Hand-over note after the visit to a regional purchasing office for public buildings

Their crews replace windows, glass doors and sheet-metal panels in schools and offices, and now carry them by hand. They need a mobile vacuum glass lifter that one person walks behind and also works from beside the pane. Several councils buy through one tender. Plan on 200 machines a year, in the middle of the price range.

**Load and reach**
- 400 kg close in and 250 kg at full reach.
- Full reach puts the pane at least 1.1 m ahead of the front wheels' centres.
- An upright pane's centre must rise to 2.6 m with 250 kg.
- The machine must also take a 250 kg sheet lying flat on trestles 700 mm high.
- Any edge of the pane may have to go uppermost, and the pane must face a quarter turn to either side.
- Final placing needs 60 mm sideways each way without driving again.

**Getting there**
- Door openings are 850 mm clear, passed without a pane.
- Goods lifts limit the machine to 1,000 kg.
- Without a pane it climbs 1:12 ramps and crosses 25 mm thresholds. On the flat it does at least 3.5 km/h.
- Floors slope by up to 5 degrees across.
- Expect dust and showers.

**Supply**
- 24 V on board, because their workshops service that, charged from 230 V.
- Six hours of work per charge.

**Safety and tender conditions**
- A power failure may drop neither pane nor load.
- EN 13155 applies. On building sites it wants two vacuum circuits, each able to hold twice the load by itself.
- Bidders must show a load test at 125%.
- Crews must be able to change wearing parts on site with ordinary tools.

The designer's answer:

## What tips it, what lifts it

Forward tipping sets the counterweights. At full reach I plan for the pane 1.24 m ahead of the front axle: 250 × 1.24 = 310 kg·m. Holding 400 kg there would take 496 kg·m, so the heavy pane must be drawn in. At 0.59 m it needs only 236 kg·m.

| Choice | Taken | Rejected, and why |
|---|---|---|
| Balance | Counterweights at the tail | Forward legs would have to reach 1.3 m under the pane and would meet the wall first |
| Height and reach | Pivoted boom with one sliding stage | A mast gives height but needs a separate 1.1 m arm |
| Sideways placing | Chassis slides on its front axle | A slide at the head adds mass ahead of the tipping line |
| Tilt | Cylinder, rocker and links | A crank straight on the seat (165 crank, 460 base, same stroke) keeps only 49 mm of lever at its long end |

The boom pivots 1,045 mm behind the axle and 1,095 mm up, on a column that leans back 11 degrees. Twenty-two 20 mm plates flank the tail. Each weighs 17 kg, so it can be hung by hand. Together they give 371 kg × 1.03 m = 382 kg·m, more than the pane's 310 before the chassis is counted.

## Three wheels and two legs

One driven, steered wheel at the rear and two in front turn tightly, but their triangle is narrow. 600 mm behind the axle it is only 286 × 630/1,230 = 146 mm wide each side. Two legs therefore swing out and put castors 767 mm from the middle. Folded, each leg may rise about 35 mm at its castor, so a threshold doesn't unload the drive wheel.

## Boom

The outer tube is 120 × 5 and the inner one 100 × 6, both S355. At full reach the pane bends the inner tube at the front pads with 2,450 N × 1.37 m = 3.36 kN·m. Over a section modulus of about 62,000 mm³ that is 54 MPa. Eight acetal pads guide it. The front ones have 0.4 mm of play a side and come out through the mouth; the rear ones are shimmed and come out through the rear end, which is screwed on. Bosses of their own would lock the rear pads in until the inner boom is drawn out. So an acetal key lies behind each one, inside the inner tube: its two bosses pass through the wall into the pad and take the drag, and two screws hold it.

The lift cylinder, fully out, is 1,260 mm between pins. Taken as a bare 32 mm rod it buckles at π² × 210,000 × 51,500/1,260² = 67 kN. The overload switch opens at 88 bar, or 27 kN.

## Keeping the pane upright

With the boom at +65 degrees the seat must hang 65 below it, and at −25 it must stand 25 above. A flat sheet at 700 mm needs 87 below. The linkage gives −95 to +35. Its rocker swings only 82 degrees for the seat's 130 and leaves at least 68 mm of effective lever.

## Force at each axis

Cylinder values are at 150 bar.

| Axis | Needed | Available |
|---|---|---|
| Drive, 1:12, empty | 900 × 9.81 × (0.083 + 0.02) = 910 N | 135/0.125 = 1,080 N; peak 2,400 |
| Side shift | Up to the tyres' grip: 0.5 × 1,300 × 9.81 = 6.4 kN | 490 mm² × 15 = 7.3 kN |
| Lift, lowest | 3,924 N × 1.55 m = 6.1 kN·m, plus about 1.2 for the boom | 46.8 kN × 0.308 = 14.4 kN·m |
| Telescope, 25 down | 1.4 kN of weight plus about 5.6 of pad friction | 18.8 kN pulling |
| Tilt | 3,924 × 0.361 = 1.4 kN·m, plus about 0.1 for the frame | 31.8 kN × 0.068 = 2.16 kN·m |

Swivel and rotation are by hand, each with a 16 mm spring lock every 45 degrees. Steering is by tiller, on two 32008 taper bearings. The lift cylinder's 25 mm pins run in two 25 mm bushes per eye: 49.9 kN/(2 × 25 × 25) = 40 MPa at the relief valve's 160 bar.

## Six cups in two circuits

A cup seals at a radius of 110: π × 110² × 0.07 = 2,660 N at the alarm's −70 kPa. At an assumed friction of 0.5 six cups hold 8.0 kN upright, against 7.8 for twice the 400 kg pane, and one circuit of three holds 4.0 against 3.9. Margins that thin show nothing until the grip is measured.

For each circuit to hold twice 400 kg, the sealing radius would have to be 154. At this cup spacing the frame would then fill the 850 mm door. The model has the smaller cups, and so a lower rating on building sites.

## Pieces for 200 a year

This volume carries no press tools for the structure. Plate is laser-cut, tube is sawn, and both are MAG welded and powder coated. Threads, fits and sliding bores are masked.

| Pieces | Material | Process |
|---|---|---|
| Floor, column, keels, boom plates, links | S355, 4 to 12 mm | Laser, some reamed; the column's 4 mm wrap rolled |
| Booms, legs, cup frame | S355 tube | Sawn, drilled; legs slotted |
| Counterweights | S235, 20 mm | Laser |
| Hood, panels, boxes | S235, 2 and 2.5 mm; the boxes' lips 5 mm | Laser; bent or rolled where shaped |
| Bosses, bearing tubes, guides | S355 | Turned |
| Caps, knuckles, steering spindle, wheel and frame hubs | C45 | Turned |
| Pins | 42CrMo4 | Turned, hardened |
| Pads, keys of the rear pads | Acetal | Milled |
| Cups | Aluminium disc, silicone seal | Turned; seal moulded on |

Bought in: drive wheel unit, cylinders, 1.2 kW power unit, valve bank, pumps, radio remote, tyres (900 kg each), castors (200 kg each) and two 12 V, 100 Ah batteries.

## Hoses and leads that must move

Four oil hoses loop round the boom pivot. Two serve the telescope; two feed steel pipes on the boom's left side for the tilt cylinder. Vacuum runs along the right side and through coiled tubes to the frame. A pawl ends the rotation just past half a turn each way, so the tubes can't wind up. The drive's conduit drops through the tail 125 mm ahead of the steering axis, outside the drive plate's sweep.

## Building and servicing it

The steering head, column and keel frame are welded and bored separately, while they still fit on the mill. Axle, legs and drive follow, then the lift cylinder, batteries, weights and boxes. The boom, the head and the hood come last. A cup comes off with one shoulder screw, and the front pads after two keepers. The rear pads are changed one at a time, with the boom drawn in and its nose propped: the rear end comes off with four screws, the pad's key with two, and the pad slides out backwards. The machine's kit holds a screw puller for the pressed-in bushes.

## Check against the brief

The changes named below, above all the legs' interlock and the larger cups, aren't in the model that follows, and they hold up its release.

| Target | Verdict |
|---|---|
| 400 kg in, 250 kg out | Met by the drives; forward tipping estimated at 455 kg level and out, to be tested |
| 1.1 m reach | Met: 1.24 m with the boom level |
| Centre at 2.6 m | Met: 2.92 m |
| Flat sheet at 700 mm | Met: boom at −3 degrees |
| Any edge up; quarter turn | Met: ±180 and ±90 degrees. Turned square, the pane lies about 218 mm from the machine's middle and the tyres reach 331, so a long one must be kept high or far out |
| 60 mm sideways | Stroke met: ±75 at the axle. But the pane also yaws by up to 3.5 degrees, and the swivel locks only every 45, so a way to square the pane and hold it there must be worked out |
| 850 mm door | Met with the frame turned upright and the axle centred: 762 over the cups, 770 over castors turned outward |
| 1,000 kg | About 850 kg, perhaps 900 once summed by piece; to be weighed |
| 1:12 ramp, 3.5 km/h | Met: 1,080 N and 4 km/h |
| 25 mm threshold | Legs clear it. The drive wheel carries at least 455 × 1.24/1.23 × 9.81 = 4.5 kN; from a standstill at a square edge it needs 4,500 × 0.075 = 338 N·m and peaks at 300, so missed there. It needs a wedge at the sill, or a stronger drive unit whose tyre also grips the edge at a friction of 75/100 = 0.75; crossing with a run-up to be tested |
| 5 degrees across | Legs out, tipping estimated at 11; folded with a raised, swivelled pane, 3 or less, so missed. To be tested. An interlock must keep the boom below a height that is safe at 5 degrees until both legs are locked out, and hold them out until it is down again. That height, the switches on legs and boom and the legs' latch have still to be worked out, and so has their input: both limit inputs of the radio receiver are taken. Raising a pane then takes 1.7 m of width |
| Dust and showers | Sealed bearings, IP65 charger; to be tested. A friction of 0.5 is assumed for dry glass: the grip on glass and sheet metal must be measured, dry and wet, and seal, cup size and ratings set by it |
| 24 V, 230 V charging | Met |
| Six hours | 2,400 Wh, about 80% of it usable, allows 320 W on average; to be tested |
| Power failure | Holding valves, check valves, tanks and a 9 V alarm; holding time to be tested |
| EN 13155 on building sites | Missed at 400 kg upright: 3 × 2,660 × 0.5/(2 × 9.81) = 203 kg, so rated 200 kg there. Cups must seal at 155, their rows 45 mm nearer the middle to keep the frame's width: 2 × (221 + 160) = 762, and the coiled tubes moved into the 2 × (221 − 160) = 122 mm between the rows. Rating and new size both have under 2% to spare, so the measured grip decides |
| 125% load test | To be done on each machine. With the boom at its lowest, 500 kg needs (7.6 + 1.2)/0.308 = 28.6 kN, which opens the overload switch. So the test load is taken up with the boom level, where it needs (8.0 + 1.3)/0.366 = 25.4 kN, or 82 bar. Lowering it by the valves would add the pilot pressure's (120 − 82)/(4 + 0.74) × 0.74 = 6 bar and reach the switch's 88, so it is set down with the lift cylinder's emergency lowering screw |
| Wearing parts on site | Met for cups and all pads, for front wheels (six bolts) and castors (four screws), and for the pressed-in bushes with the kit's screw puller; missed for those at the boom's pivot, which also need a hoist, since the boom must come off first. Whether a hoist counts as an ordinary tool is for the buyers to say. Not shown for the drive tyre: its maker must be asked how it comes off on site |
| Middle price | Not costed |

Two more weak spots remain. Steered to 90 degrees with the boom at its top, the upright tiller would clear it by only about 6 mm, too little for a finger. The steering therefore stops at 75 degrees, which leaves 25 mm but widens the turn: its centre lies 1,230/tan 75° = 330 mm from the machine's middle. The 25 mm are just what a finger needs, so the gap must be measured with the tiller's play taken up. The large panels' edges are broken by hand, which costs labour.

design.py (build123d, millimetres) builds the pieces and their assembly, and ends with product, the parts list, where each made piece names the folder of its shop programs. Its other words: bodies: what moves as one, the first standing still; joins: how the copies of a body hold; joints: a tree, each at 0 in the pose drawn; stops: copies that meet at the end of a range; loops: pins that close a linkage; followers: pushed along until they touch; rolls: how it runs on the floor; springs: their two ends; cables: drawn only; order: each copy with the way it comes from, and how far; show: about six seconds of the product at work; along: threaded on before the wire is fixed; pushed: stays until it is moved on; carries: the load of its use; yearly: how many are made in a year; spec: the ratings, loads, sizes and flows of such a product; drives: what moves each axis; tools: tool points with their payload. Part 1 of 5:

FILE: design.py
"""Mobile vacuum glass lifter: 400 kg, six cups, 24 V electro-hydraulic.

The origin lies on the floor under the front axle; x is forward, y to the left.
Boom pieces are laid out in (u, w): along the boom from its pivot, and square to it.
"""

import math

from build123d import *


# Load chart: 400 kg with the boom drawn in, 250 kg with it out. The overload switch on the lift cylinder keeps to it.

# ---------------------------------------------------------------- stock and fasteners
PLATE, WALL, THIN, SHEET = 10, 8, 6, 2
SLIP = 0.3  # play of a boss or tube in the cut hole that it is welded into
FIT, BUSH_FIT = 0.04, 0.06  # interference of bearing cups and plugs, and of wrapped bushes
GROMMET_T = 3
EDGE_BREAK = 0.3  # on cut edges: small pieces are tumbled and large plates chamfer-milled; where it is drawn, it is dressed by hand
PITCH = {3: 0.5, 4: 0.7, 5: 0.8, 6: 1, 8: 1.25, 10: 1.5, 12: 1.75}
CLEAR = {3: 3.2, 4: 4.5, 5: 5.5, 6: 6.6, 8: 9, 10: 11, 12: 13}
SUNK_HEAD = {3: 6.72, 4: 8.96, 8: 17.92, 12: 26.88}  # ISO 10642
PORT_D, PORT_PITCH = 13.16, 1.337  # G1/4, ISO 228
FINE = 1.5  # pitch of the M16, M22 and M40 fine threads
BAR, BAR_WALL = 40, 3  # square tube of the legs and the cup frame
PLUG_HEAD = 3

# Pins run in flanged composite bushes (ISO 3547): bore, outside, length, flange diameter and thickness
PIN, BIG_PIN, PIN_PLAY = 25, 40, 0.06
BUSH, BIG_BUSH = (PIN, 28, 21.5, 35, 1.5), (BIG_PIN, 44, 26, 53, 2)
EYE_BUSH, RAM_BUSH, TRUNNION_BUSH, STEM_BUSH = (PIN, 28, 12), (PIN, 28, 25), (22, PIN, 10), (16, 18, 15)  # plain ones: bore, outside, length
HEAD_D, HEAD_T, CAP_T, CAP_TAP = 42, 5, 6, 22
BIG_HEAD_D, BIG_CAP_T, BIG_CAP_TAP = 55, 8, 26
KEY_D, KEY_L = 4, 14  # spring pin through each pin's head into the plate, ISO 8752
KEY_R = {PIN: (PIN + HEAD_D) / 4, BIG_PIN: (BIG_PIN + BIG_HEAD_D) / 4}
TAPER_OD, TAPER_BORE, TAPER_W = 68, 40, 19  # 32008, ISO 355
SHIELD_T, TAB_WASHER_T, RING_NUT_H = 0.3, 1.25, 9  # Nilos ring 32008 X AV; MB8, DIN 5406; KM8, DIN 981
NUT_STACK = SHIELD_T + TAB_WASHER_T + RING_NUT_H
KEYWAY_W, KEYWAY_FLOOR, KEYWAY_L = 7, 17, 15  # for the MB8's tab, DIN 5406

# ---------------------------------------------------------------- chassis
FLOOR_Z = 115
DECK = FLOOR_Z + WALL
SIDE_Y, FRONT_X = 268, -205
RAIL_W, RAIL_H, RAIL_WALL, RAIL_LEN = 30, 80, 4, 555
PIVOT_X, PIVOT_Z = -1045, 1095
LEAN, COLUMN_R, CHEEK_Y, WRAP_T = 11, 75, 47.5, 4
CHEEK_OUT = CHEEK_Y + PLATE
WRAP_FRONT = 490
TAIL_X, TAIL_TOP, TAIL_BOTTOM = -1297, 486, 310
BELLY_TOP_X, BELLY_FOOT_X = -1075, -880
PIVOT_BOSS_D = 60
DRIVE_CABLE_HOLE, DRIVE_CABLE_D = (125, 0), 26  # ahead of the steering axis, outside the sweep of the drive's top plate
KEEL_Y, KEEL_TOP, KEEL_NOSE = 50, 260, 215
HORN_Y = 120
NOSE_LINE = [(FRONT_X, 396), (-100, 386), (12, 310), (50, 235), (50, 125)]  # top and front of the horns
NOSE_COVER_W, NOSE_BEND_R = 300, 8
HOSE_HOLE, CABLE_HOLE = (140, 540, 110, 60), (-105, 595, 70, 50)  # y, z, clear width and height in the bulkhead
INLET, EARTH = (232, 548), (232, 500)  # y and z in the bulkhead
TRAVEL_HORN, TRAVEL_HORN_SCREWS = (-215, 420), [(0, -38), (0, 38)]  # y and z on the bulkhead, under the hood
INLET_CUT, INLET_SCREW = (27.5, 32), 20  # IEC 60320 C14
SHIFT_HOSE_HOLE = (0, 330, 70, 40)
DRAINS, DRAIN_D = [(-750, 0), (-590, 0)], 14  # under the hood's slot
STAY_Z, STAY_W, STAY_END = 431, 66, -595

# Hood: arcs about one centre
HOOD_X, HOOD_Z = -863, -455
SKIRT_R, SHOULDER_R, CROWN_R, CROWN_Y = 1050, 1074, 1101, 190
HOOD_ARC, HOOD_SEAM = 37.5, 0.1
HOOD_SLOT_W, HOOD_SLOT_ARC = 120, 12
HOOD_SCREW_R, HOOD_SCREW_ANGLES, CLINCH_D = 1058, (88, 71, 54), 6.4
PANEL_BOTTOM = 180
STAY_SCREWS, RIGHT_SCREW, RAIL_SCREWS = [(-680, 414), (-613, 414)], (-670, 448), [(x, 190) for x in (-720, -520, -240)]
PANEL_SCREWS = STAY_SCREWS + RAIL_SCREWS

# Counterweights
WEIGHT_T, WEIGHT_COUNT, WEIGHT_BOTTOM, WEIGHT_KNEE_X = 20, 11, 180, -960
STUDS = [(-1009, 404), (-1263, 404)]
STUD_INSIDE, STUD_SHORT = 6, 6  # land for the weld inside the cheek; room for a thin stack
STUD_SPIGOT, STUD_TAP, STUD_SCREW_L = 10, 36, 50  # a stack 16 too thick (EN 10029, with its coat) leaves 12 of thread

# Front axle
TYRE_R, TYRE_W, TRACK_Y, TREAD_BLOCKS = 165, 90, 286, 30
AXLE_D, AXLE_TUBE_D, AXLE_TUBE_Y, AXLE_BUSH = 50, 70, 145, (55, 40)
JOURNAL_D, JOURNAL_Y, SHIFT_ARM_T, HUB_END = 35, 224, 12, 330
AXLE_END = HUB_END - 0.5  # short, so that the cap clamps bearings, sleeve and arm
BALL_OD, BALL_W, BALL_FIT = 72, 17, 0.015  # 6207, ISO 15, in an M7 seat
HUB_Y, HUB_D, HUB_FLANGE_D, HUB_FACE_Y, WHEEL_PCD, WHEEL_DISC_T = JOURNAL_Y + SHIFT_ARM_T + SHEET, 86, 140, 298, 114, 6
SHIFT, SHIFT_X, SHIFT_Z = 75, -40, 245
SHIFT_OD, SHIFT_BORE, SHIFT_ROD, SHIFT_FLANGE, SHIFT_SCREW_R, SHIFT_PORT_Y = 48, 32, 20, 92, 35, 105

# Stabiliser legs
# Folded, a leg is free to rise 35 at the castor, so that a sill or a ramp's crest leaves the drive wheel its load.
# Swung out, it lies under the lug's pad and stands firm.
LEG_X, LEG_Y, LEG_LEN, LEG_HEEL, LEG_PLAY, LEG_WEB_L = -290, 310, 515, 18, 0.75, 94
LEG_FLOAT, KNUCKLE_D, LUG_PAD_T, LUG_REACH = 4.1, 20, 4, 65
LEG_Z = DECK + 2 * LEG_PLAY + BAR / 2
LOCK_R, LOCK_D, LOCK_GRIP, LOCK_TRAVEL = 42, 10, 70, 80
LEG_SLOTS, SLOT_TRAVEL = [(LEG_HEEL, 12 + SLIP), (LEG_HEEL + LOCK_R, LOCK_D + SLIP)], 3.5  # place and width
LUG_Z = LEG_Z + BAR / 2 + LEG_PLAY + LUG_PAD_T
CASTOR_ARM, CASTOR_R, CASTOR_W, CASTOR_TRAIL, CASTOR_HOLES = 457, 45, 32, 30, 60
CASTOR_TOP = LEG_Z - BAR / 2 - WALL

# Steering and tiller
STEER_X, DRIVE_R, DRIVE_W, DRIVE_TOP = -1230, 125, 80, 285
STEER_TUBE_D, STEER_TOP_BEARING = 80, TAIL_TOP - TAPER_W
SPINDLE_FLANGE_D, SPINDLE_FLANGE_T, SPINDLE_PCD, SPINDLE_NECK = 100, 14, 78, 33
FOOT_Z, FOOT_D, FOOT_H, FOOT_BORE, CROSS_PIN_Z = 488, 62, 60, 46, 520
FOOT_SKIRT_D, FOOT_SKIRT_BORE, FOOT_SKIRT_H = 74, 66, 11  # roofs the nut and the upper bearing
SPINDLE_SHOULDER = FOOT_Z + FOOT_SKIRT_H - 1
STOP_R, STOP_HEAD = 58, 16
STEER_LOCK = 75  # up to here the upright tiller clears the boom by a finger's 25 (ISO 13854) at every boom angle; at 90 it would be 6
HINGE_X, HINGE_Z, HINGE_PIN, TILLER_DOWN = -1250, 590, 12, 70
TILLER_W, TILLER_T, TILLER_BACK, TILLER_KNEE, TILLER_HOLLOW_R, TILLER_TUBE_Z, TILLER_TOP = 40, 30, 105, 160, 100, 790, 1175
FORK_Y, FORK_BASE, STRUT_PIN, STRUT_CRANK, STRUT_ANGLE, STRUT_TOP = 6, 52, 8, 24, 240, (2 - TILLER_BACK, 178)
HINGE_SEAT, STRUT_SEAT, DOWEL_L, STRUT_EYE_T = 11.98, 7.98, 50, 10  # the seats are reamed under size for m6 dowels
TILLER_LEAD_X = 10
HEAD_SCREWS = (20, 50)  # below the tube's end

# Boxes
BOX_X, BOX_Z, BOX_L, BOX_H, BOX_D, BOX_T, BOX_LIP, LIP_T = -996, 810, 225, 250, 170, 2.5, 20, 5
BOX_BOLTS = [(x, z) for x in (-28, 28) for z in (-105, 105)]
DOOR_SCREW_X, DOOR_SCREW_Z = (BOX_L - BOX_LIP - BOX_T) / 2, (-110, 0, 110)
DOOR_SCREWS = [(s * DOOR_SCREW_X, z) for s in (1, -1) for z in DOOR_SCREW_Z]
BOX_GLAND = (-60, 105, 70)  # along, out, clear diameter
PANEL_HOLE, PANEL_THREAD, DEVICE_DEPTH = 22.3, 22, 47  # IEC 60947-5-1
CONTROL_DEVICES = {"Stop button": (-30, 100), "Key switch": (75, 110), "Battery gauge": (25, 125), "Horn": (-74, 128)}
ISOLATOR = (125, -10)  # out and up, in the right box's front wall
VALVE_LEVERS, GAUGES = [(-45, 125), (55, 125)], [(-45, 55), (55, 55)]
BANK_Y, BANK_Z, BANK_SIZE, BANK_PITCH = 88, -30, (45, 150, 70), 36
BANK_FLANGE, BANK_WINDOW, COIL_D, COIL_L = (156, 104, 4), (143, 71), 32, 50
BANK_BOLTS = [(BANK_Y + s * BANK_PITCH, BANK_Z + t * 44) for s in (-1, 1) for t in (-1, 1)]
ANTENNA = (5, 95)
RATING_PLATE, RATING_PLATE_SIZE = (42, 88), (80, 45, 1)
MOUNT_T, UNIT_FOOT, DECK_FOOT = 6, 3, 4
CONTROLLER, CONTROLLER_SCREWS = (-38, 0), [(-40, -72), (40, 72)]
CONTROLLER_STUDS = {name: (20 * (k - 2), -48) for k, name in enumerate(("U", "V", "W", "B+", "B-"))}
CONTACTOR, CONTACTOR_SCREWS = (52, -55), [(0, -30), (0, 30)]
BOARD, BOARD_SIZE, BOARD_T, STANDOFF_H = (52, 40), (70, 110), 1.6, 8
BOARD_HOLES = [(x, y) for x in (-30, 30) for y in (-50, 50)]
BOARD_PLUGS = {"Supply": (14, -49), "Interlock": (0, 49), "Buzzer": (0, 41), "Pump 1": (-19, 40), "Pump 2": (19, 40), "Cups 1": (-20, 17), "Cups 2": (20, 17)}
RECEIVER, RECEIVER_SCREWS = (0, 45), [(-72, 0), (72, 0)]
VACUUM_SWITCHES, SWITCH_SCREW = [(-10, -50), (-60, -50)], (0, -22)

# Under the hood
BATTERY, BATTERY_PLAY, MAT_T = (330, 172, 220), 3, 6  # the mat lifts the case clear of the welds round it
BATTERY_X, BATTERY_Y = FRONT_X - WALL - BATTERY_PLAY - BATTERY[0] / 2, KEEL_Y + PLATE + BATTERY_PLAY + BATTERY[1] / 2
BATTERY_TOP = MAT_T + BATTERY[2]
PACKING, PACKING_Z = (40, 20), 20  # foam, squeezed into the play; it takes up the case's tolerance
TIE_ROD_Y, TIE_ROD_LEN, STRAP_T, STRAP_W = 28, 255, 5, 40
TANK_WALL = 2.9
POWER_UNIT, POWER_UNIT_SCREWS = (-672, -150), [(-82, 0), (82, 0)]
CHARGER, CHARGER_SCREWS = (-292, 0), [(-66, 0), (66, 0)]
FUSE, FUSE_SCREWS = (-500, 0), [(-48, 0), (48, 0)]
TANKS, TANK_D, TANK_H, TANK_SCREWS = [(-705, 110), (-705, 195)], 76.1, 300, [(-38, -32), (38, 32)]
PUMPS, PUMP_SCREWS = [(-612, 110), (-612, 194)], [(-34, 0), (34, 0)]

# ---------------------------------------------------------------- boom
BOOM_ANGLE, BOOM_LOW, BOOM_HIGH = 25, -25, 65
BOOM_W, BOOM_SIZE, BOOM_WALL, BOOM_REAR, BOOM_MOUTH = 152, 120, 5, -90, 960
INNER_SIZE, INNER_WALL, INNER_REAR, INNER_END, INNER_MITRE = 100, 6, 410, 1531, 31
NOSE_END_L = 110  # leaves a ledge of the tube's mitre for the welds
TELESCOPE_OUT, TELESCOPE_STROKE = 490, 650
PAD_L, PAD_W, PAD_T, PAD_CORNER, PAD_HOLE, PAD_BOSS_D, PAD_BOSS_H, PAD_PLAY = 80, 70, 4, 4, 20, 20, 10, 0.2
PAD_KEY, PAD_KEY_SCREWS = (50, 64, 5), [(18, 20), (-18, -20)]  # the rear pads' keys, inside the inner tube
SHIM_T = 0.8  # picked from 0.2 to 1.6 for the tubes at hand, to leave 0.2 of play
FRONT_PAD_PLAY = 0.4  # a side: the front pads have no shims, so this takes up the scatter of both tubes and the coat
FRONT_PAD_W, FRONT_PAD_T, PAD_LIP = 99.8, (BOOM_SIZE - INNER_SIZE) / 2 - BOOM_WALL - FRONT_PAD_PLAY, 8
SEAM_W, SEAM_H = 12, 2.2  # room for the weld seam inside the outer tube
REAR_PAD_U = 460
COLLAR_L, SADDLE_L, KEEPER_SCREW = 45, 85, 32
LIFT_FOOT, LIFT_PIN = (-640, 185), (367, -13)
TELESCOPE_REAR, TELESCOPE_FRONT = (114, 42), (1445, 42)
PIPE_W, PIPE_D, PIPE_WALL, PIPE_L, PIPE_FROM, PIPE_STAGGER = 170, 10, 1.5, 935, 80, 40  # staggered, so that each nut can be turned
PIPE_GAP, CLAMP_SIZE, CLAMP_COVER_T, CLAMP_WASHER_T = 10, (30, 36, 13.5), 3, 1.6  # twin clamp, DIN 3015-3 group 1
PIPE_Y = BOOM_SIZE / 2 + PLATE + CLAMP_SIZE[2]
PIPES = [(PIPE_FROM, PIPE_W + PIPE_GAP), (PIPE_FROM - PIPE_STAGGER, PIPE_W - PIPE_GAP)]
CLAMP_U, UNION_L, UNION_DEPTH = (108, 938), 36, 11
# Cylinders: bore, rod, outside, stroke, closed length, length to the gland's face. Each piston bottoms at the ends of its axis's range.
LIFT_CYLINDER = (63, 32, 73, 515, 745, 665)
TELESCOPE_CYLINDER = (50, 30, 60, TELESCOPE_STROKE, TELESCOPE_FRONT[0] - TELESCOPE_REAR[0] - TELESCOPE_OUT, 790)
TILT_CYLINDER, TILT_TAIL = (60, 30, 70, 295, 320, 272), 117
BASE_T, PISTON_L, LIFT_NECK, TELESCOPE_NECK = 15, 30, 35, 30

# ---------------------------------------------------------------- head
TILT_PIN, ROCKER_PIN, TRUNNION = (1768, 72), (1608, 108), (1168, 303)
TILT_ANGLE, TILT_DOWN, TILT_UP = -4, -91, 39
ROCKER_L, LINK_L, LINK_BOW, LINK_T, EYE_R = 225, 250, 42, 12, 24
LINK_Y, ARM_Y, HEAD_BOSS_D, HEAD_BOSS_L = 16, 29, 44, 96
SEAT_PIN, SEAT_FACE, AXIS_Z, KINGPIN_X = (30, 132), 62, 45, 140
SWIVEL_R, INDEX_R, INDEX_DISC_R = 76, 48, 64
# Spring locks
INDEX_PIN, INDEX_BORE, INDEX_HOLE, INDEX_OD, INDEX_STEM = 16, 16.1, 16.5, 28, 10
INDEX_GAP, INDEX_REACH, INDEX_TRAVEL, INDEX_GUIDE, INDEX_L, INDEX_THREAD_L, INDEX_RELIEF = 1, 10, 11, 30, 64, 12, 2.5
INDEX_WIRE, INDEX_SPRING_OD, INDEX_SPRING_L, INDEX_SPRING_FREE = 1.2, 15.2, 28, 42
FLANGE_X, FLANGE_W, ROTATION_INDEX_R = 245, 90, 93  # swivelled square, the frame clears the nose and its tubes
FRAME_X = FLANGE_X + PLATE + 2.5
RAIL_X = FRAME_X + PLATE + BAR / 2
FRAME_HUB_D, FRAME_HUB_PCD, FRAME_BEARING_X, FRAME_BEARING_GAP = 82, 104, FLANGE_X + 16, 10
# The frame's peg swings a pawl aside until its ear meets the index disc: a full turn from end to end, and no more
PEG_R, PEG_D, PEG_L, PAWL_R, PAWL_L, PAWL_W, PAWL_EAR, PAWL_SWING, PAWL_PIN = 125, 12, 30, 80, 44, 16, (30, 6), 20, 10
PAWL_T, PAWL_SHOULDER = 7.5, 8.2  # faced from 8 mm plate, so that it swings freely on a DIN 923 shoulder
PAWL_PLAY = (PAWL_SHOULDER - PAWL_T) / 2
ROTATION_END = 180 + PAWL_SWING - math.degrees(math.asin(((PAWL_W + PEG_D) / 2 + PAWL_R * math.sin(math.radians(PAWL_SWING))) / PEG_R))
RAIL_Z, RUNGS, FRAME_BAR_L = 122, (165, 400), 750
SLEEVE, SLEEVE_WALL, SLEEVE_L, CLAMP_SCREWS, CLAMP_SCREW_L = 50, 4, 70, (-20, 20), 55
CUP_Y, CUP_Z, CUP_R = 560, 266, 115
DISC_R, DISC_T, DISC_FLAT, DISC_EDGE, CUP_PORT_R = 80, 12, 62, 5, 50
STEM_D, STEM_L, STEM_THREAD_L, STEM_TAP, CUP_GAP, CUP_TRAVEL = 16, 50, 18, 21, 30, 10
GUIDE_D = 24
MANIFOLD_Y, MANIFOLD_SIZE, MANIFOLD_SCREWS = 150, (26, 84, 24), [(0, -24), (0, 24)]

X, Y, Z = Vector(1, 0, 0), Vector(0, 1, 0), Vector(0, 0, 1)
UP = (Align.CENTER, Align.CENTER, Align.MIN)
DOWN = (Align.CENTER, Align.CENTER, Align.MAX)


# ---------------------------------------------------------------- laying out
def polar(r, angle, centre=(0, 0)):
    return centre[0] + r * math.cos(math.radians(angle)), centre[1] + r * math.sin(math.radians(angle))


def ring(r, count, start=0):
    return [polar(r, start + 360 * k / count) for k in range(count)]


def heading(a, b):
    return math.degrees(math.atan2(b[1] - a[1], b[0] - a[0]))


def turned(point, angle, origin=(0, 0)):
    return polar(math.hypot(*point), heading((0, 0), point) + angle, origin)


def knee(a, length_a, b, length_b):
    """Where two links from a and b meet, on the left of the way from a to b."""
    span = math.dist(a, b)
    return polar(length_a, heading(a, b) + math.degrees(math.acos((length_a**2 + span**2 - length_b**2) / (2 * length_a * span))), a)


def column_x(ahead, z):
    """x at height z of a line that runs so far ahead of the column's middle."""
    return PIVOT_X + ahead / math.cos(math.radians(LEAN)) + (PIVOT_Z - z) * math.tan(math.radians(LEAN))


def hood_z(r, x):
    return HOOD_Z + math.sqrt(r**2 - (x - HOOD_X) ** 2)


def at(x, y, z, way=Z, across=None):
    """A place whose z points along way."""
    return Location(Plane((x, y, z), x_dir=across or (Y if abs(Vector(way).X) > 0.99 else X if abs(Vector(way).X) < 0.01 else Y), z_dir=way))


def side(y):
    """For a plate drawn in side view: it lies from y to the right."""
    return at(0, y, 0, -Y)


def pair(inner, thickness):
    """For two such plates, left and right, whose inner faces are at +-inner."""
    return [side(inner + thickness), side(-inner)]


def pitched(point, angle):
    """A frame at (x, z), its x raised by the angle."""
    return Pos(point[0], 0, point[1]) * Rot(0, -angle, 0)


def flanks(point, y):
    """Places on the left and the right face at +-y that look outward."""
    return [at(point[0], s * y, point[1], Y * s) for s in (1, -1)]


def slope_height(z):
    """Height along the bulkhead, from its foot."""
    return (z - DECK) / math.cos(math.radians(LEAN))


LIFT_TOP = turned(LIFT_PIN, BOOM_ANGLE, (PIVOT_X, PIVOT_Z))
LINK_FOOT = turned(SEAT_PIN, TILT_ANGLE, TILT_PIN)
KNEE_PIN = knee(ROCKER_PIN, ROCKER_L, LINK_FOOT, LINK_L)
STRUT_FOOT = polar(STRUT_CRANK, STRUT_ANGLE)
BELLY = (BELLY_TOP_X, TAIL_BOTTOM), (BELLY_FOOT_X, DECK)
NOSE_SCREWS = [((a[0] + b[0]) / 2, (a[1] + b[1]) / 2, heading(a, b) + 90) for a, b in (NOSE_LINE[:2], NOSE_LINE[2:4])]
HOOD_SCREWS = [polar(HOOD_SCREW_R, angle, (HOOD_X, HOOD_Z)) for angle in HOOD_SCREW_ANGLES]
SLEEVE_PLAY = (SLEEVE - 2 * SLEEVE_WALL - BAR) / 2
FRAME_RAIL_L = 2 * (CUP_Y + SLEEVE_PLAY - SLEEVE / 2 - THIN)
CUPS = [(y, z) for z in (CUP_Z, -CUP_Z) for y in (-CUP_Y, 0, CUP_Y)]


# ---------------------------------------------------------------- features
def outline(*corners):
    """A polygon; a third number rounds that corner."""
    with BuildSketch() as sketch:
        Polygon(*[corner[:2] for corner in corners], align=None)
        for x, y, *radius in corners:
            if radius:
                fillet(sketch.vertices().sort_by_distance((x, y, 0))[0], radius[0])
    return sketch.sketch


def belt(*discs):
    """The outline that runs anticlockwise round discs (x, y, r): r = 0 is a corner, a negative r a hollow."""
    ways = [heading(a, b) - math.degrees(math.asin((b[2] - a[2]) / math.dist(a[:2], b[:2]))) for a, b in zip(discs, discs[1:] + discs[:1])]
    with BuildSketch() as sketch:
        with BuildLine():
            for k, disc in enumerate(discs):
                following, come, go = discs[(k + 1) % len(discs)], ways[k - 1], ways[k]
                if disc[2]:
                    swept = (go - come) % 360 - 360 * (disc[2] < 0)
                    ThreePointArc(*[polar(disc[2], angle - 90, disc) for angle in (come, come + swept / 2, go)])
                Line(polar(disc[2], go - 90, disc), polar(following[2], go - 90, following))
        make_face()
    return sketch.sketch


def holes(d, points):
    """Round holes in the sketch that is being drawn."""
    with Locations(*[point[:2] for point in points]):
        Circle(d / 2, mode=Mode.SUBTRACT)


def pin_holes(d, points):
    """Holes for pins, each with one behind it for the spring pin that keeps it from turning."""
    holes(d, points)
    holes(KEY_D, [(x - KEY_R[d], y) for x, y in points])


def opening(w, h, margin):
    """The clear way for hoses, round if it has no height, with a margin all round."""
    with BuildSketch() as sketch:
        RectangleRounded(w + 2 * margin, h + 2 * margin, h / 2 - 5 + margin) if h else Circle(w / 2 + margin)
    return sketch.sketch


def window(x, y, w, h=0):
    """A hole for a grommet in the sketch that is being drawn."""
    with Locations((x, y)):
        add(opening(w, h, GROMMET_T), mode=Mode.SUBTRACT)


def drill(d, depth, *places):
    """Holes that go in from each place, against its z."""
    with Locations(*places):
        Cylinder(d / 2, depth, align=DOWN, mode=Mode.SUBTRACT)


def tap_blind(d, depth, *places):
    """Blind threads, with the tap drill three pitches deeper."""
    core, floor = d - PITCH[d], depth + 3 * PITCH[d]
    drill(d, depth, *places)
    drill(core, floor, *places)
    with Locations(*[place * Pos(0, 0, -floor) for place in places]):
        Cone(0, core / 2, 0.3 * core, align=DOWN, mode=Mode.SUBTRACT)


def countersink(size, depth, *places, deeper=0):
    drill(CLEAR[size], depth, *places)
    with Locations(*places):
        Cone(size / 2, SUNK_HEAD[size] / 2 + deeper, (SUNK_HEAD[size] - size) / 2 + deeper, align=DOWN, mode=Mode.SUBTRACT)


def spin(*profile):
    """Revolves an outline of (r, z) about z."""
    with BuildSketch(Plane.XZ) as section:
        add(outline(*profile))
    revolve(section.sketch, axis=Axis.Z)


def round_bar(d, length, *places, mode=Mode.ADD):
    with Locations(*places or [Pos()]):
        Cylinder(d / 2, length, align=UP, mode=mode)


def block(length, width, height, *places, corner=0, mode=Mode.ADD):
    """Blocks that stand on each place, with rounded upright edges."""
    for place in places or [Pos()]:
        with BuildSketch(Plane(place)) as base:
            RectangleRounded(length, width, corner) if corner else Rectangle(length, width)
        extrude(base.sketch, amount=height, mode=mode)


def hexagon(across, height, place=Pos(), mode=Mode.ADD):
    with BuildSketch(Plane(place)) as base:
        RegularPolygon(across / 2, 6, major_radius=False)
    extrude(base.sketch, amount=height, mode=mode)


def box_tube(w, h, wall, length):
    """A length of cold-formed hollow section (EN 10219) along z."""
    block(w, h, length, corner=2 * wall)
    block(w - 2 * wall, h - 2 * wall, length, corner=wall, mode=Mode.SUBTRACT)


def keyway(end):
    """The groove for a tab washer, in a spindle whose thread ends at z = end."""
    with BuildSketch(Plane(at(KEYWAY_FLOOR, 0, end, X, Z))) as groove:
        SlotOverall(2 * KEYWAY_L + KEYWAY_W, KEYWAY_W)
    extrude(groove.sketch, amount=TAPER_BORE / 2, mode=Mode.SUBTRACT)


def folded(line, thickness, radius, width):
    """A strip whose inside follows the line, bent clockwise at each corner, and which runs from z = 0 to width."""
    ways = [heading(a, b) for a, b in zip(line, line[1:])]
    turns = [0, *[(a - b) % 360 for a, b in zip(ways, ways[1:])], 0]
    outside = [polar(thickness / math.cos(math.radians(turn / 2)), way + 90 - turn / 2, point) for point, way, turn in zip(line, [ways[0], *ways], turns)]
    rounded = lambda points, r: [points[0], *[(*p, r) for p in points[1:-1]], points[-1]]
    extrude(outline(*rounded(line, radius), *rounded(outside, radius + thickness)[::-1]), amount=width, dir=Z)


def break_edges(broad):
    """Breaks the rims of a sheet's broad faces, but for the lines where two of these meet."""
    rims = [edge for face in broad for edge in face.outer_wire().edges()]
    chamfer([edge for edge in rims if rims.count(edge) == 1], EDGE_BREAK)


def plain_plate(length, width, thickness):
    with BuildPart() as part:
        block(length, width, thickness)
    return part.part


def plain_tube(w, h, wall, length):
    with BuildPart() as part:
        box_tube(w, h, wall, length)
    return part.part


def plain_ring(outside, bore, length):
    with BuildPart() as part:
        round_bar(outside, length)
        round_bar(bore, length, mode=Mode.SUBTRACT)
    return part.part


def seated_tube(outside, length, seat, low=0, high=0, clear=0, edge=1):
    """A turned tube with lead-ins. Its seat goes right through, or has the depth low at z = 0 and high at the other end."""
    r, s, c = outside / 2, seat / 2, clear / 2
    shoulders = [(s, length - high), (c, length - high), (c, low), (s, low)] if clear else []
    with BuildPart() as part:
        spin((s + 0.5, 0), (r - edge, 0), (r, edge), (r, length - edge), (r - edge, length), (s + 0.5, length), (s, length - 0.5), *shoulders, (s, 0.5))
    return part.part


# ---------------------------------------------------------------- chassis weldment
def leg_ear(s, *root):
    """Corners of the ear that carries a leg, on the side s, and the radius at its root if it has one."""
    return [(LEG_X - LUG_REACH, s * SIDE_Y, *root), (LEG_X - LUG_REACH, s * (LEG_Y + 15), 12), (LEG_X - 15, s * (LEG_Y + 60), 12), (LEG_X + 36, s * (LEG_Y + 60), 8), (LEG_X + 36, s * SIDE_Y, *root)]


def leg_holes(s):
    holes(CLEAR[12], [(LEG_X, s * LEG_Y)])
    holes(LOCK_D + 0.2, [(LEG_X - LOCK_R, s * LEG_Y), (LEG_X, s * (LEG_Y + LOCK_R))])


def screws_of(centres, pattern):
    return [(cx + x, cy + y) for cx, cy in centres for x, y in pattern]


def make_floor():
    half = lambda s: [(BELLY_FOOT_X - 15, s * (CHEEK_OUT + 10), 10), (column_x(COLUMN_R, DECK) - 15, s * SIDE_Y, 15), *leg_ear(s, WALL / 2), (FRONT_X, s * SIDE_Y)]
    with BuildPart() as part:
        with BuildSketch():
            add(outline(*half(-1), *half(1)[::-1]))
            leg_holes(1)
            leg_holes(-1)
            holes(8, screws_of([POWER_UNIT], POWER_UNIT_SCREWS) + [(BATTERY_X, s * TIE_ROD_Y) for s in (1, -1)])
            holes(6, screws_of([CHARGER], CHARGER_SCREWS) + screws_of([FUSE], FUSE_SCREWS) + screws_of(TANKS, TANK_SCREWS) + screws_of(PUMPS, PUMP_SCREWS))
            holes(DRAIN_D, DRAINS)
        extrude(amount=WALL)
    return part.part


def make_left_rail():
    with BuildPart() as part:
        box_tube(RAIL_W, RAIL_H, RAIL_WALL, RAIL_LEN)
        drill(4, RAIL_WALL, *[at(RAIL_W / 2, DECK + RAIL_H / 2 - z, FRONT_X - WALL - x, X) for x, z in RAIL_SCREWS])
    return part.part


def make_right_rail():
    with BuildPart() as part:
        add(make_left_rail())
        mirror(about=Plane.YZ, mode=Mode.REPLACE)
    return part.part


def make_cheek():
    with BuildPart() as part:
        with BuildSketch():
            add(belt((column_x(COLUMN_R, DECK), DECK, 0), (PIVOT_X, PIVOT_Z, COLUMN_R), (column_x(-COLUMN_R, TAIL_TOP), TAIL_TOP, 0),
                     (TAIL_X, TAIL_TOP, 0), (TAIL_X, TAIL_BOTTOM, 0), (*BELLY[0], 0), (*BELLY[1], 0)))
            holes(PIVOT_BOSS_D + SLIP, [(PIVOT_X, PIVOT_Z)])
            holes(PIN + SLIP, STUDS)
            holes(8, screws_of([(BOX_X, BOX_Z)], BOX_BOLTS))
        extrude(amount=PLATE)
        break_edges(part.faces().filter_by(Plane.XY))
    return part.part


WRAP_BACK = (PIVOT_Z - TAIL_TOP - COLUMN_R * math.sin(math.radians(LEAN))) / math.cos(math.radians(LEAN))


def make_column_wrap():
    """Back, round top and front of the column, in one strip."""
    with BuildPart() as part:
        with BuildSketch():
            with BuildLine():
                for r in (COLUMN_R, COLUMN_R - WRAP_T):
                    Line((-r, -WRAP_BACK), (-r, 0))
                    ThreePointArc((-r, 0), (0, r), (r, 0))
                    Line((r, 0), (r, -WRAP_FRONT))
                Line((-COLUMN_R, -WRAP_BACK), (WRAP_T - COLUMN_R, -WRAP_BACK))
                Line((COLUMN_R, -WRAP_FRONT), (COLUMN_R - WRAP_T, -WRAP_FRONT))
            make_face()
        extrude(amount=2 * CHEEK_Y)
    return part.part


def tail_deck(front, stop=False):
    """A plate between the cheeks, about the steering axis."""
    with BuildPart() as part:
        with BuildSketch():
            add(outline((TAIL_X - STEER_X, -CHEEK_Y), (front - STEER_X, -CHEEK_Y), (front - STEER_X, CHEEK_Y), (TAIL_X - STEER_X, CHEEK_Y)))
            Circle((STEER_TUBE_D + SLIP) / 2, mode=Mode.SUBTRACT)
            window(*DRIVE_CABLE_HOLE, DRIVE_CABLE_D)
            if stop:
                holes(10, [(STOP_R, 0)])
        extrude(amount=PLATE)
    return part.part


def make_tail_top():
    with BuildPart() as part:
        add(tail_deck(column_x(-COLUMN_R, TAIL_TOP) + 15, stop=True))
        break_edges(part.faces().filter_by(Plane.XY))
    return part.part


def make_tail_bottom():
    return tail_deck(BELLY_TOP_X)


def make_tail_end():
    return plain_plate(2 * CHEEK_Y, TAIL_TOP - TAIL_BOTTOM - 2 * PLATE, WALL)


def make_tail_belly():
    return plain_plate(2 * CHEEK_Y, round(math.dist(*BELLY)) - 1, WALL)


def make_steering_tube():
    return seated_tube(STEER_TUBE_D, TAIL_TOP - TAIL_BOTTOM, TAPER_OD - FIT, TAPER_W, TAPER_W, 60)


def make_pivot_boss():
    """Its ends are chamfered for a weld that is dressed flush."""
    return seated_tube(PIVOT_BOSS_D, 2 * CHEEK_OUT, BIG_BUSH[1], edge=3)


def make_bulkhead():
    top, shoulder = slope_height(HOOD_Z + CROWN_R), slope_height(HOOD_Z + SHOULDER_R)
    with BuildPart() as part:
        with BuildSketch():
            add(outline((-SIDE_Y, 0), (SIDE_Y, 0), (SIDE_Y, shoulder, 25), (CROWN_Y, top, 60), (-CROWN_Y, top, 60), (-SIDE_Y, shoulder, 25)))
            for y, z, w, h in (HOSE_HOLE, CABLE_HOLE):
                window(y, slope_height(z), w, h)
            with Locations((INLET[0], slope_height(INLET[1]))):
                RectangleRounded(*INLET_CUT, 2, rotation=90, mode=Mode.SUBTRACT)
            holes(3, [(INLET[0], slope_height(INLET[1]) + s * INLET_SCREW) for s in (1, -1)])
            holes(5, [(EARTH[0], slope_height(EARTH[1]))] + screws_of([(TRAVEL_HORN[0], slope_height(TRAVEL_HORN[1]))], TRAVEL_HORN_SCREWS))
        extrude(amount=WALL)
        break_edges(part.faces().filter_by(Plane.XY))
    return part.part


def make_front_wall():
    top, shoulder = hood_z(CROWN_R - SHEET, FRONT_X) - 2, hood_z(SHOULDER_R - SHEET, FRONT_X) - 2
    slot = lambda s: [(s * (KEEL_Y - SLIP), DECK), (s * (KEEL_Y - SLIP), KEEL_TOP), (s * (KEEL_Y + PLATE + SLIP), KEEL_TOP), (s * (KEEL_Y + PLATE + SLIP), DECK)]
    half = lambda s: [*slot(s), (s * SIDE_Y, DECK), (s * SIDE_Y, shoulder, 15), (s * (CROWN_Y - 2), top, 60)]
    with BuildPart() as part:
        with BuildSketch():
            add(outline(*half(1), *half(-1)[::-1]))
            window(*SHIFT_HOSE_HOLE)
        extrude(amount=WALL)
    return part.part


def make_keel():
    rear = lambda z: (column_x(COLUMN_R + WALL, z), z)
    with BuildPart() as part:
        with BuildSketch():
            add(outline(rear(DECK), (FRONT_X, DECK), (FRONT_X, FLOOR_Z), (45, FLOOR_Z, 10), (45, KEEL_NOSE, 20), (-125, KEEL_NOSE, 30), (-190, KEEL_TOP, 20), (-700, KEEL_TOP, 60), rear(380)))
            holes(AXLE_TUBE_D + SLIP, [(0, TYRE_R)])
            pin_holes(PIN, [LIFT_FOOT])
        extrude(amount=PLATE)
        break_edges(part.faces().filter_by(Plane.XY))
    return part.part


def make_horn_plate():
    with BuildPart() as part:
        with BuildSketch():
            add(outline(NOSE_LINE[0], *[(*p, NOSE_BEND_R + 2) for p in NOSE_LINE[1:-1]], (NOSE_LINE[-1][0], FLOOR_Z, 8), (FRONT_X, FLOOR_Z)))
            holes(AXLE_TUBE_D + SLIP, [(0, TYRE_R)])
            holes(SHIFT_OD + 1, [(SHIFT_X, SHIFT_Z)])
            holes(8, screws_of([(SHIFT_X, SHIFT_Z)], ring(SHIFT_SCREW_R, 4, 45)))
        extrude(amount=PLATE)
        tap_blind(5, 10, *[at(x, z, PLATE / 2, (*polar(1, angle), 0), Z) for x, z, angle in NOSE_SCREWS])
    return part.part


def make_axle_tube():
    return seated_tube(AXLE_TUBE_D, 2 * AXLE_TUBE_Y, AXLE_BUSH[0], AXLE_BUSH[1], AXLE_BUSH[1], 52)


def make_panel_stay():
    rear = lambda z: (column_x(COLUMN_R + WALL, z), z)
    low, high = STAY_Z - STAY_W / 2, STAY_Z + STAY_W / 2
    with BuildPart() as part:
        with BuildSketch():
            add(outline(rear(low), (STAY_END, low, 8), (STAY_END, high, 8), rear(high)))
            holes(4, [*STAY_SCREWS, RIGHT_SCREW])
        extrude(amount=WALL)
    return part.part


def make_leg_lug():
    with BuildPart() as part:
        with BuildSketch():
            add(outline(*leg_ear(1)))
            leg_holes(1)
        extrude(amount=PLATE)
    return part.part


def make_lug_pad():
    """Lies over the leg's heel, and over the leg's full width near the pivot once that is swung out."""
    half, near, far = BAR / 2, BAR / 2 + 4, 58
    with BuildPart() as part:
        with BuildSketch():
            add(outline((8, -half), (half, -half), (half, far), (-half, far, 12), (-half, near), (8, near, 4)))
            holes(LOCK_D + 0.2, [(0, LOCK_R)])
        extrude(amount=LUG_PAD_T)
    return part.part


def make_leg_web():
    """Ties lug and floor together, so that the two carry the leg's moment as one."""
    return plain_plate(LEG_WEB_L, LUG_Z - DECK, WALL)


def make_leg_stop():
    return plain_plate(30, LUG_Z - DECK, WALL)


# ---------------------------------------------------------------- covers and weights
def side_panel(screws):
    top = SHOULDER_R - 4
    rear_top = (HOOD_X + 2, hood_z(top, HOOD_X + 2))
    front_top = (FRONT_X, hood_z(top, FRONT_X))
    with BuildPart() as part:
        with BuildSketch():
            with BuildLine():
                Polyline(front_top, (FRONT_X, PANEL_BOTTOM), (column_x(COLUMN_R, PANEL_BOTTOM), PANEL_BOTTOM), (column_x(COLUMN_R, rear_top[1]), rear_top[1]), rear_top)
                RadiusArc(rear_top, front_top, top)
            make_face()
            holes(CLEAR[4], screws)
            holes(CLINCH_D, HOOD_SCREWS)
        extrude(amount=SHEET)
        break_edges(part.faces().filter_by(Plane.XY))
    return part.part


def make_left_panel():
    return side_panel(PANEL_SCREWS)


def make_right_panel():
    return side_panel([*PANEL_SCREWS, RIGHT_SCREW])


SHOULDER_TOP, SHOULDER_FOOT = (CROWN_Y + HOOD_SEAM, CROWN_R - SHEET), (SIDE_Y + 2 * SHEET, SHOULDER_R - SHEET)  # the sheet's underside


def make_hood_crown():
    with BuildPart() as part:
        with BuildSketch(Plane.YZ):
            with Locations((0, CROWN_R - SHEET / 2)):
                Rectangle(2 * CROWN_Y, SHEET)
        revolve(axis=Axis.Y, revolution_arc=HOOD_ARC)
        with BuildSketch(Plane(Rot(0, HOOD_SLOT_ARC, 0))):
            with Locations((-CROWN_R / 2, 0)):
                SlotCenterToCenter(CROWN_R, HOOD_SLOT_W)
        extrude(amount=2 * CROWN_R, mode=Mode.SUBTRACT)
        break_edges(part.faces().sort_by(SortBy.AREA)[-2:])
    return part.part


def make_hood_shoulder():
    """A strip of a cone, even about its middle."""
    fall = heading(SHOULDER_TOP, SHOULDER_FOOT)
    with BuildPart() as part:
        with BuildSketch(Plane(Rot(0, -HOOD_ARC / 2, 0) * Location(Plane.YZ))) as strip:
            add(outline(SHOULDER_TOP, SHOULDER_FOOT, polar(SHEET, fall + 90, SHOULDER_FOOT), polar(SHEET, fall + 90, SHOULDER_TOP)))
            chamfer(strip.vertices(), EDGE_BREAK)
        revolve(axis=Axis.Y, revolution_arc=HOOD_ARC)
        ends = [Rot(0, s * HOOD_ARC / 2, 0) * at(0, *polar(h, fall + 90, SHOULDER_TOP), (0, *polar(1, fall))) * Rot(0, 0, 45) for s in (1, -1) for h in (0, SHEET)]
        block(EDGE_BREAK * math.sqrt(2), EDGE_BREAK * math.sqrt(2), math.dist(SHOULDER_TOP, SHOULDER_FOOT), *ends, mode=Mode.SUBTRACT)
    return part.part


def make_hood_skirt():
    with BuildPart() as part:
        with BuildSketch():
            with BuildLine():
                arcs = [CenterArc((HOOD_X, HOOD_Z), r, 90, -HOOD_ARC) for r in (SKIRT_R, SHOULDER_FOOT[1] - HOOD_SEAM)]
                for end in (0, 1):
                    Line(*[arc @ end for arc in arcs])
            make_face()
            holes(CLEAR[5], HOOD_SCREWS)
        extrude(amount=SHEET)
        break_edges(part.faces().filter_by(Plane.XY))
    return part.part


NOSE_COVER_LINE = [polar(1, heading(*NOSE_LINE[:2]), NOSE_LINE[0]), *NOSE_LINE[1:]]


def make_nose_cover():
    with BuildPart() as part:
        folded(NOSE_COVER_LINE, SHEET, NOSE_BEND_R, NOSE_COVER_W)
        break_edges((part.faces() - part.faces().filter_by(Plane.XY)).sort_by(SortBy.AREA)[2:])
        drill(CLEAR[5], SHEET, *[at(*polar(SHEET, angle, (x, z)), NOSE_COVER_W / 2 + s * (HORN_Y + PLATE / 2), (*polar(1, angle), 0), Z) for x, z, angle in NOSE_SCREWS for s in (1, -1)])
    return part.part


def make_weight_plate():
    front = lambda z: (column_x(COLUMN_R - 3, z), z, 8)
    with BuildPart() as part:
        with BuildSketch():
            add(outline((TAIL_X, TAIL_TOP, 8), (TAIL_X, TAIL_BOTTOM, 8), (BELLY_TOP_X, TAIL_BOTTOM, 90), (WEIGHT_KNEE_X, WEIGHT_BOTTOM, 50), front(WEIGHT_BOTTOM), front(TAIL_TOP)))
            holes(PIN + 0.5, STUDS)
        extrude(amount=WEIGHT_T)
    return part.part


def make_weight_stud():
    """Passes the cheek and is welded inside it."""
    foot, top, r = -PLATE - STUD_INSIDE, WEIGHT_COUNT * WEIGHT_T - STUD_SPIGOT - STUD_SHORT, PIN / 2
    with BuildPart() as part:
        spin((0, foot), (r - 1, foot), (r, foot + 1), (r, top - 1), (r - 1, top), (0, top))
        tap_blind(8, STUD_TAP, Pos(0, 0, top))
    return part.part


def make_weight_cap():
    """Its spigot carries the outermost plate."""
    r, h = PIN / 2, HEAD_D / 2
    with BuildPart() as part:
        spin((0, -STUD_SPIGOT), (r - 1, -STUD_SPIGOT), (r, 1 - STUD_SPIGOT), (r, 0), (h, 0), (h, CAP_T - 1), (h - 1, CAP_T), (0, CAP_T))
        countersink(8, CAP_T + STUD_SPIGOT, Pos(0, 0, CAP_T))
    return part.part


# ---------------------------------------------------------------- pins
def pin(d, grip, head=HEAD_D, screw=(8, CAP_TAP)):
    """Head and cap hold it endways, and a spring pin through its head makes it stand still in the plates."""
    r = (d - PIN_PLAY) / 2
    with BuildPart() as part:
        spin((0, -grip), (r - 1, -grip), (r, 1 - grip), (r, 0), (head / 2, 0), (head / 2, HEAD_T - 1), (head / 2 - 1, HEAD_T), (0, HEAD_T))
        tap_blind(*screw, at(0, 0, -grip, -Z))
        tap_blind(8, 8, Pos(0, 0, HEAD_T))  # for a puller
        drill(KEY_D, HEAD_T, Pos(-KEY_R[d], 0, HEAD_T))
    return part.part


def make_pivot_pin():
    return pin(BIG_PIN, BOOM_SIZE + 2 * PLATE, BIG_HEAD_D, (12, BIG_CAP_TAP))


def make_boom_pin():
    return pin(PIN, BOOM_SIZE + 2 * PLATE)


def make_nose_pin():
    return pin(PIN, INNER_SIZE + 2 * PLATE)


def make_link_pin():
    return pin(PIN, 2 * (ARM_Y + LINK_T))


def cap(d, thickness, screw):
    with BuildPart() as part:
        spin((0, 0), (d / 2, 0), (d / 2, thickness - 1), (d / 2 - 1, thickness), (0, thickness))
        countersink(screw, thickness, Pos(0, 0, thickness))
    return part.part


def make_pin_cap():
    return cap(HEAD_D, CAP_T, 8)


def make_large_cap():
    return cap(BIG_HEAD_D, BIG_CAP_T, 12)


# ---------------------------------------------------------------- front axle and legs
def make_axle():
    r, j = AXLE_D / 2, JOURNAL_D / 2
    half = lambda s: [(0, s * AXLE_END), (j - 1, s * AXLE_END), (j, s * (AXLE_END - 1)), (j, s * JOURNAL_Y), (r - 1, s * JOURNAL_Y), (r, s * (JOURNAL_Y - 1))]
    with BuildPart() as part:
        spin(*half(-1), *half(1)[::-1])
        tap_blind(12, BIG_CAP_TAP, Pos(0, 0, AXLE_END), at(0, 0, -AXLE_END, -Z))
    return part.part


SHIFT_ARM_L = math.dist((0, TYRE_R), (SHIFT_X, SHIFT_Z))


def make_shift_arm():
    with BuildPart() as part:
        with BuildSketch():
            add(belt((0, 0, 35), (SHIFT_ARM_L, 0, 20)))
            holes(JOURNAL_D + SLIP, [(0, 0)])
        extrude(amount=SHIFT_ARM_T)
        countersink(8, SHIFT_ARM_T, Pos(SHIFT_ARM_L, 0, SHIFT_ARM_T))
    return part.part


def make_axle_spacer():
    """Keeps the arm off the bearing's turning ring."""
    return plain_ring(47, JOURNAL_D + SLIP, SHEET)


def make_bearing_sleeve():
    return plain_ring(45, JOURNAL_D + 2, HUB_END - HUB_Y - 2 * BALL_W)


def make_wheel_hub():
    start, length, face = 1, HUB_END - HUB_Y, HUB_FACE_Y - HUB_Y
    r, f, s = HUB_D / 2, HUB_FLANGE_D / 2, (BALL_OD - BALL_FIT) / 2
    with BuildPart() as part:
        spin((s + 0.5, start), (r - 1, start), (r, start + 1), (r, face - 12), (f, face - 12), (f, face), (r, face), (r, length - 1), (r - 1, length), (s + 0.5, length),
             (s, length - 0.5), (s, length - BALL_W - 0.2), (s - 4, length - BALL_W - 0.2), (s - 4, BALL_W), (s, BALL_W), (s, start + 0.5))
        drill(10, 12, *[Pos(x, y, face) for x, y in ring(WHEEL_PCD / 2, 6)])
    return part.part


def make_leg():
    """Bolt and lock pin pass through slots, which let the leg rise but not sway."""
    with BuildPart() as part:
        box_tube(BAR, BAR, BAR_WALL, LEG_LEN)
        drill(KNUCKLE_D, BAR, at(BAR / 2, 0, LEG_HEEL, X))
        with BuildSketch(Plane.ZX):
            for z, width in LEG_SLOTS:
                with Locations((z, 0)):
                    SlotCenterToCenter(SLOT_TRAVEL, width)
        extrude(amount=BAR / 2, both=True, mode=Mode.SUBTRACT)
    return part.part


def make_leg_knuckle():
    """Turns on the leg's bolt, and the leg rises about it."""
    r, end = KNUCKLE_D / 2 - 0.1, BAR / 2
    with BuildPart() as part:
        spin((0, -end), (r - 0.5, -end), (r, 0.5 - end), (r, end - 0.5), (r - 0.5, end), (0, end))
        drill(12.2, KNUCKLE_D, at(0, KNUCKLE_D / 2, 0, Y))
    return part.part


def make_castor_pad():
    with BuildPart() as part:
        with BuildSketch():
            RectangleRounded(80, 2 * (LEG_Y - SIDE_Y), 8)
            holes(6, ring(CASTOR_HOLES / math.sqrt(2), 4, 45))
        extrude(amount=WALL)
    return part.part

# ---------------------------------------------------------------- steering and tiller
def make_steering_spindle():
    z = lambda height: height - DRIVE_TOP
    r, n, f = TAPER_BORE / 2, (SPINDLE_NECK - PIN_PLAY) / 2, SPINDLE_FLANGE_D / 2
    seat, shoulder, top = z(TAIL_BOTTOM - SHIELD_T), z(SPINDLE_SHOULDER), z(FOOT_Z + FOOT_BORE - 1)
    with BuildPart() as part:
        spin((0, 0), (f, 0), (f, SPINDLE_FLANGE_T - 1), (f - 1, SPINDLE_FLANGE_T), (25, SPINDLE_FLANGE_T), (25, seat), (r, seat),
             (r, shoulder - 1), (r - 1, shoulder), (n, shoulder), (n, top - 1), (n - 1, top), (0, top))
        keyway(shoulder)
        drill(CLEAR[8], SPINDLE_FLANGE_T, *[Pos(x, y, SPINDLE_FLANGE_T) for x, y in ring(SPINDLE_PCD / 2, 6)])
        drill(10, SPINDLE_NECK, at(0, SPINDLE_NECK / 2, z(CROSS_PIN_Z), Y))
    return part.part


def make_tiller_hub():
    r, b, skirt, hollow, h = FOOT_D / 2, SPINDLE_NECK / 2, FOOT_SKIRT_D / 2, FOOT_SKIRT_BORE / 2, FOOT_SKIRT_H
    with BuildPart() as part:
        spin((hollow, 0), (skirt, 0), (skirt, h + 3), (r, h + 9), (r, FOOT_H - 1), (r - 1, FOOT_H), (0, FOOT_H), (0, FOOT_BORE), (b, FOOT_BORE), (b, h + 0.5), (b + 0.5, h), (hollow, h))
        drill(10, FOOT_D, at(0, r, CROSS_PIN_Z - FOOT_Z, Y))
    return part.part


def make_steering_sector():
    """Its two front edges meet the stop screw's head at full lock."""
    r, apex = STOP_R + 7, (-STOP_HEAD / 2 / math.sin(math.radians(STEER_LOCK)), 0)
    with BuildPart() as part:
        with BuildSketch():
            Circle(r)
            add(outline(apex, polar(5 * r, -STEER_LOCK, apex), polar(5 * r, STEER_LOCK, apex)), mode=Mode.SUBTRACT)
            Circle(FOOT_SKIRT_D / 2 + 10)
            Circle((FOOT_SKIRT_D + SLIP) / 2, mode=Mode.SUBTRACT)
        extrude(amount=THIN)
    return part.part


def make_tiller_fork():
    middle, base = STEER_X - HINGE_X, FOOT_Z + FOOT_H - HINGE_Z
    with BuildPart() as part:
        with BuildSketch():
            add(belt((middle - FORK_BASE / 2, base, 0), (middle + FORK_BASE / 2, base, 0), (0, 0, 18), (*STRUT_FOOT, 14)))
            holes(HINGE_SEAT, [(0, 0)])
            holes(STRUT_SEAT, [STRUT_FOOT])
        extrude(amount=WALL)
    return part.part


def make_tiller_plate():
    tube_end, half = TILLER_TUBE_Z - HINGE_Z, TILLER_W / 2
    top, hollow = tube_end + 50, (-TILLER_BACK + half + TILLER_HOLLOW_R, tube_end, -TILLER_HOLLOW_R)
    with BuildPart() as part:
        with BuildSketch():
            add(belt((0, 0, 35), hollow, (-TILLER_BACK + half, top, 0), (-TILLER_BACK - half, top, 0), (-TILLER_BACK, TILLER_KNEE, half)))
            holes(HINGE_PIN + 0.25, [(0, 0)])
            holes(STRUT_SEAT, [STRUT_TOP])
            with BuildLine(mode=Mode.PRIVATE) as travel:
                CenterArc((0, 0), STRUT_CRANK, STRUT_ANGLE - TILLER_DOWN, TILLER_DOWN)
            SlotArc(travel.edge(), STRUT_PIN + 0.3, mode=Mode.SUBTRACT)
        extrude(amount=PLATE)
    return part.part


def make_tiller_tube():
    length = TILLER_TOP - TILLER_TUBE_Z
    with BuildPart() as part:
        box_tube(TILLER_W, TILLER_T, BAR_WALL, length)
        drill(CLEAR[6], BAR_WALL, *[at(TILLER_W / 2, 0, length - down, X) for down in HEAD_SCREWS])
    return part.part


# ---------------------------------------------------------------- boxes; their x runs along the column's cheek, y outward
BOX_IN = BOX_L / 2 - BOX_T
BOX_LINE = [(BOX_IN, BOX_D), (BOX_IN, BOX_T), (-BOX_IN, BOX_T), (-BOX_IN, BOX_D)]


def box_walls():
    folded(BOX_LINE, BOX_T, BOX_T, BOX_H)
    drill(CLEAR[8], BOX_T, *[at(x, BOX_T, BOX_H / 2 + z, Y) for x, z in BOX_BOLTS])


def make_control_box():
    with BuildPart() as part:
        box_walls()
        drill(PANEL_HOLE, BOX_T, at(-BOX_L / 2, ISOLATOR[0], BOX_H / 2 + ISOLATOR[1], -X))
    return part.part


def make_valve_box():
    with BuildPart() as part:
        box_walls()
        drill(CLEAR[6], BOX_T, *[at(-BOX_L / 2, y, BOX_H / 2 + z, -X) for y, z in BANK_BOLTS])
        block(*BANK_WINDOW, BOX_T, at(-BOX_L / 2, BANK_Y, BOX_H / 2 + BANK_Z, X), corner=5, mode=Mode.SUBTRACT)
    return part.part
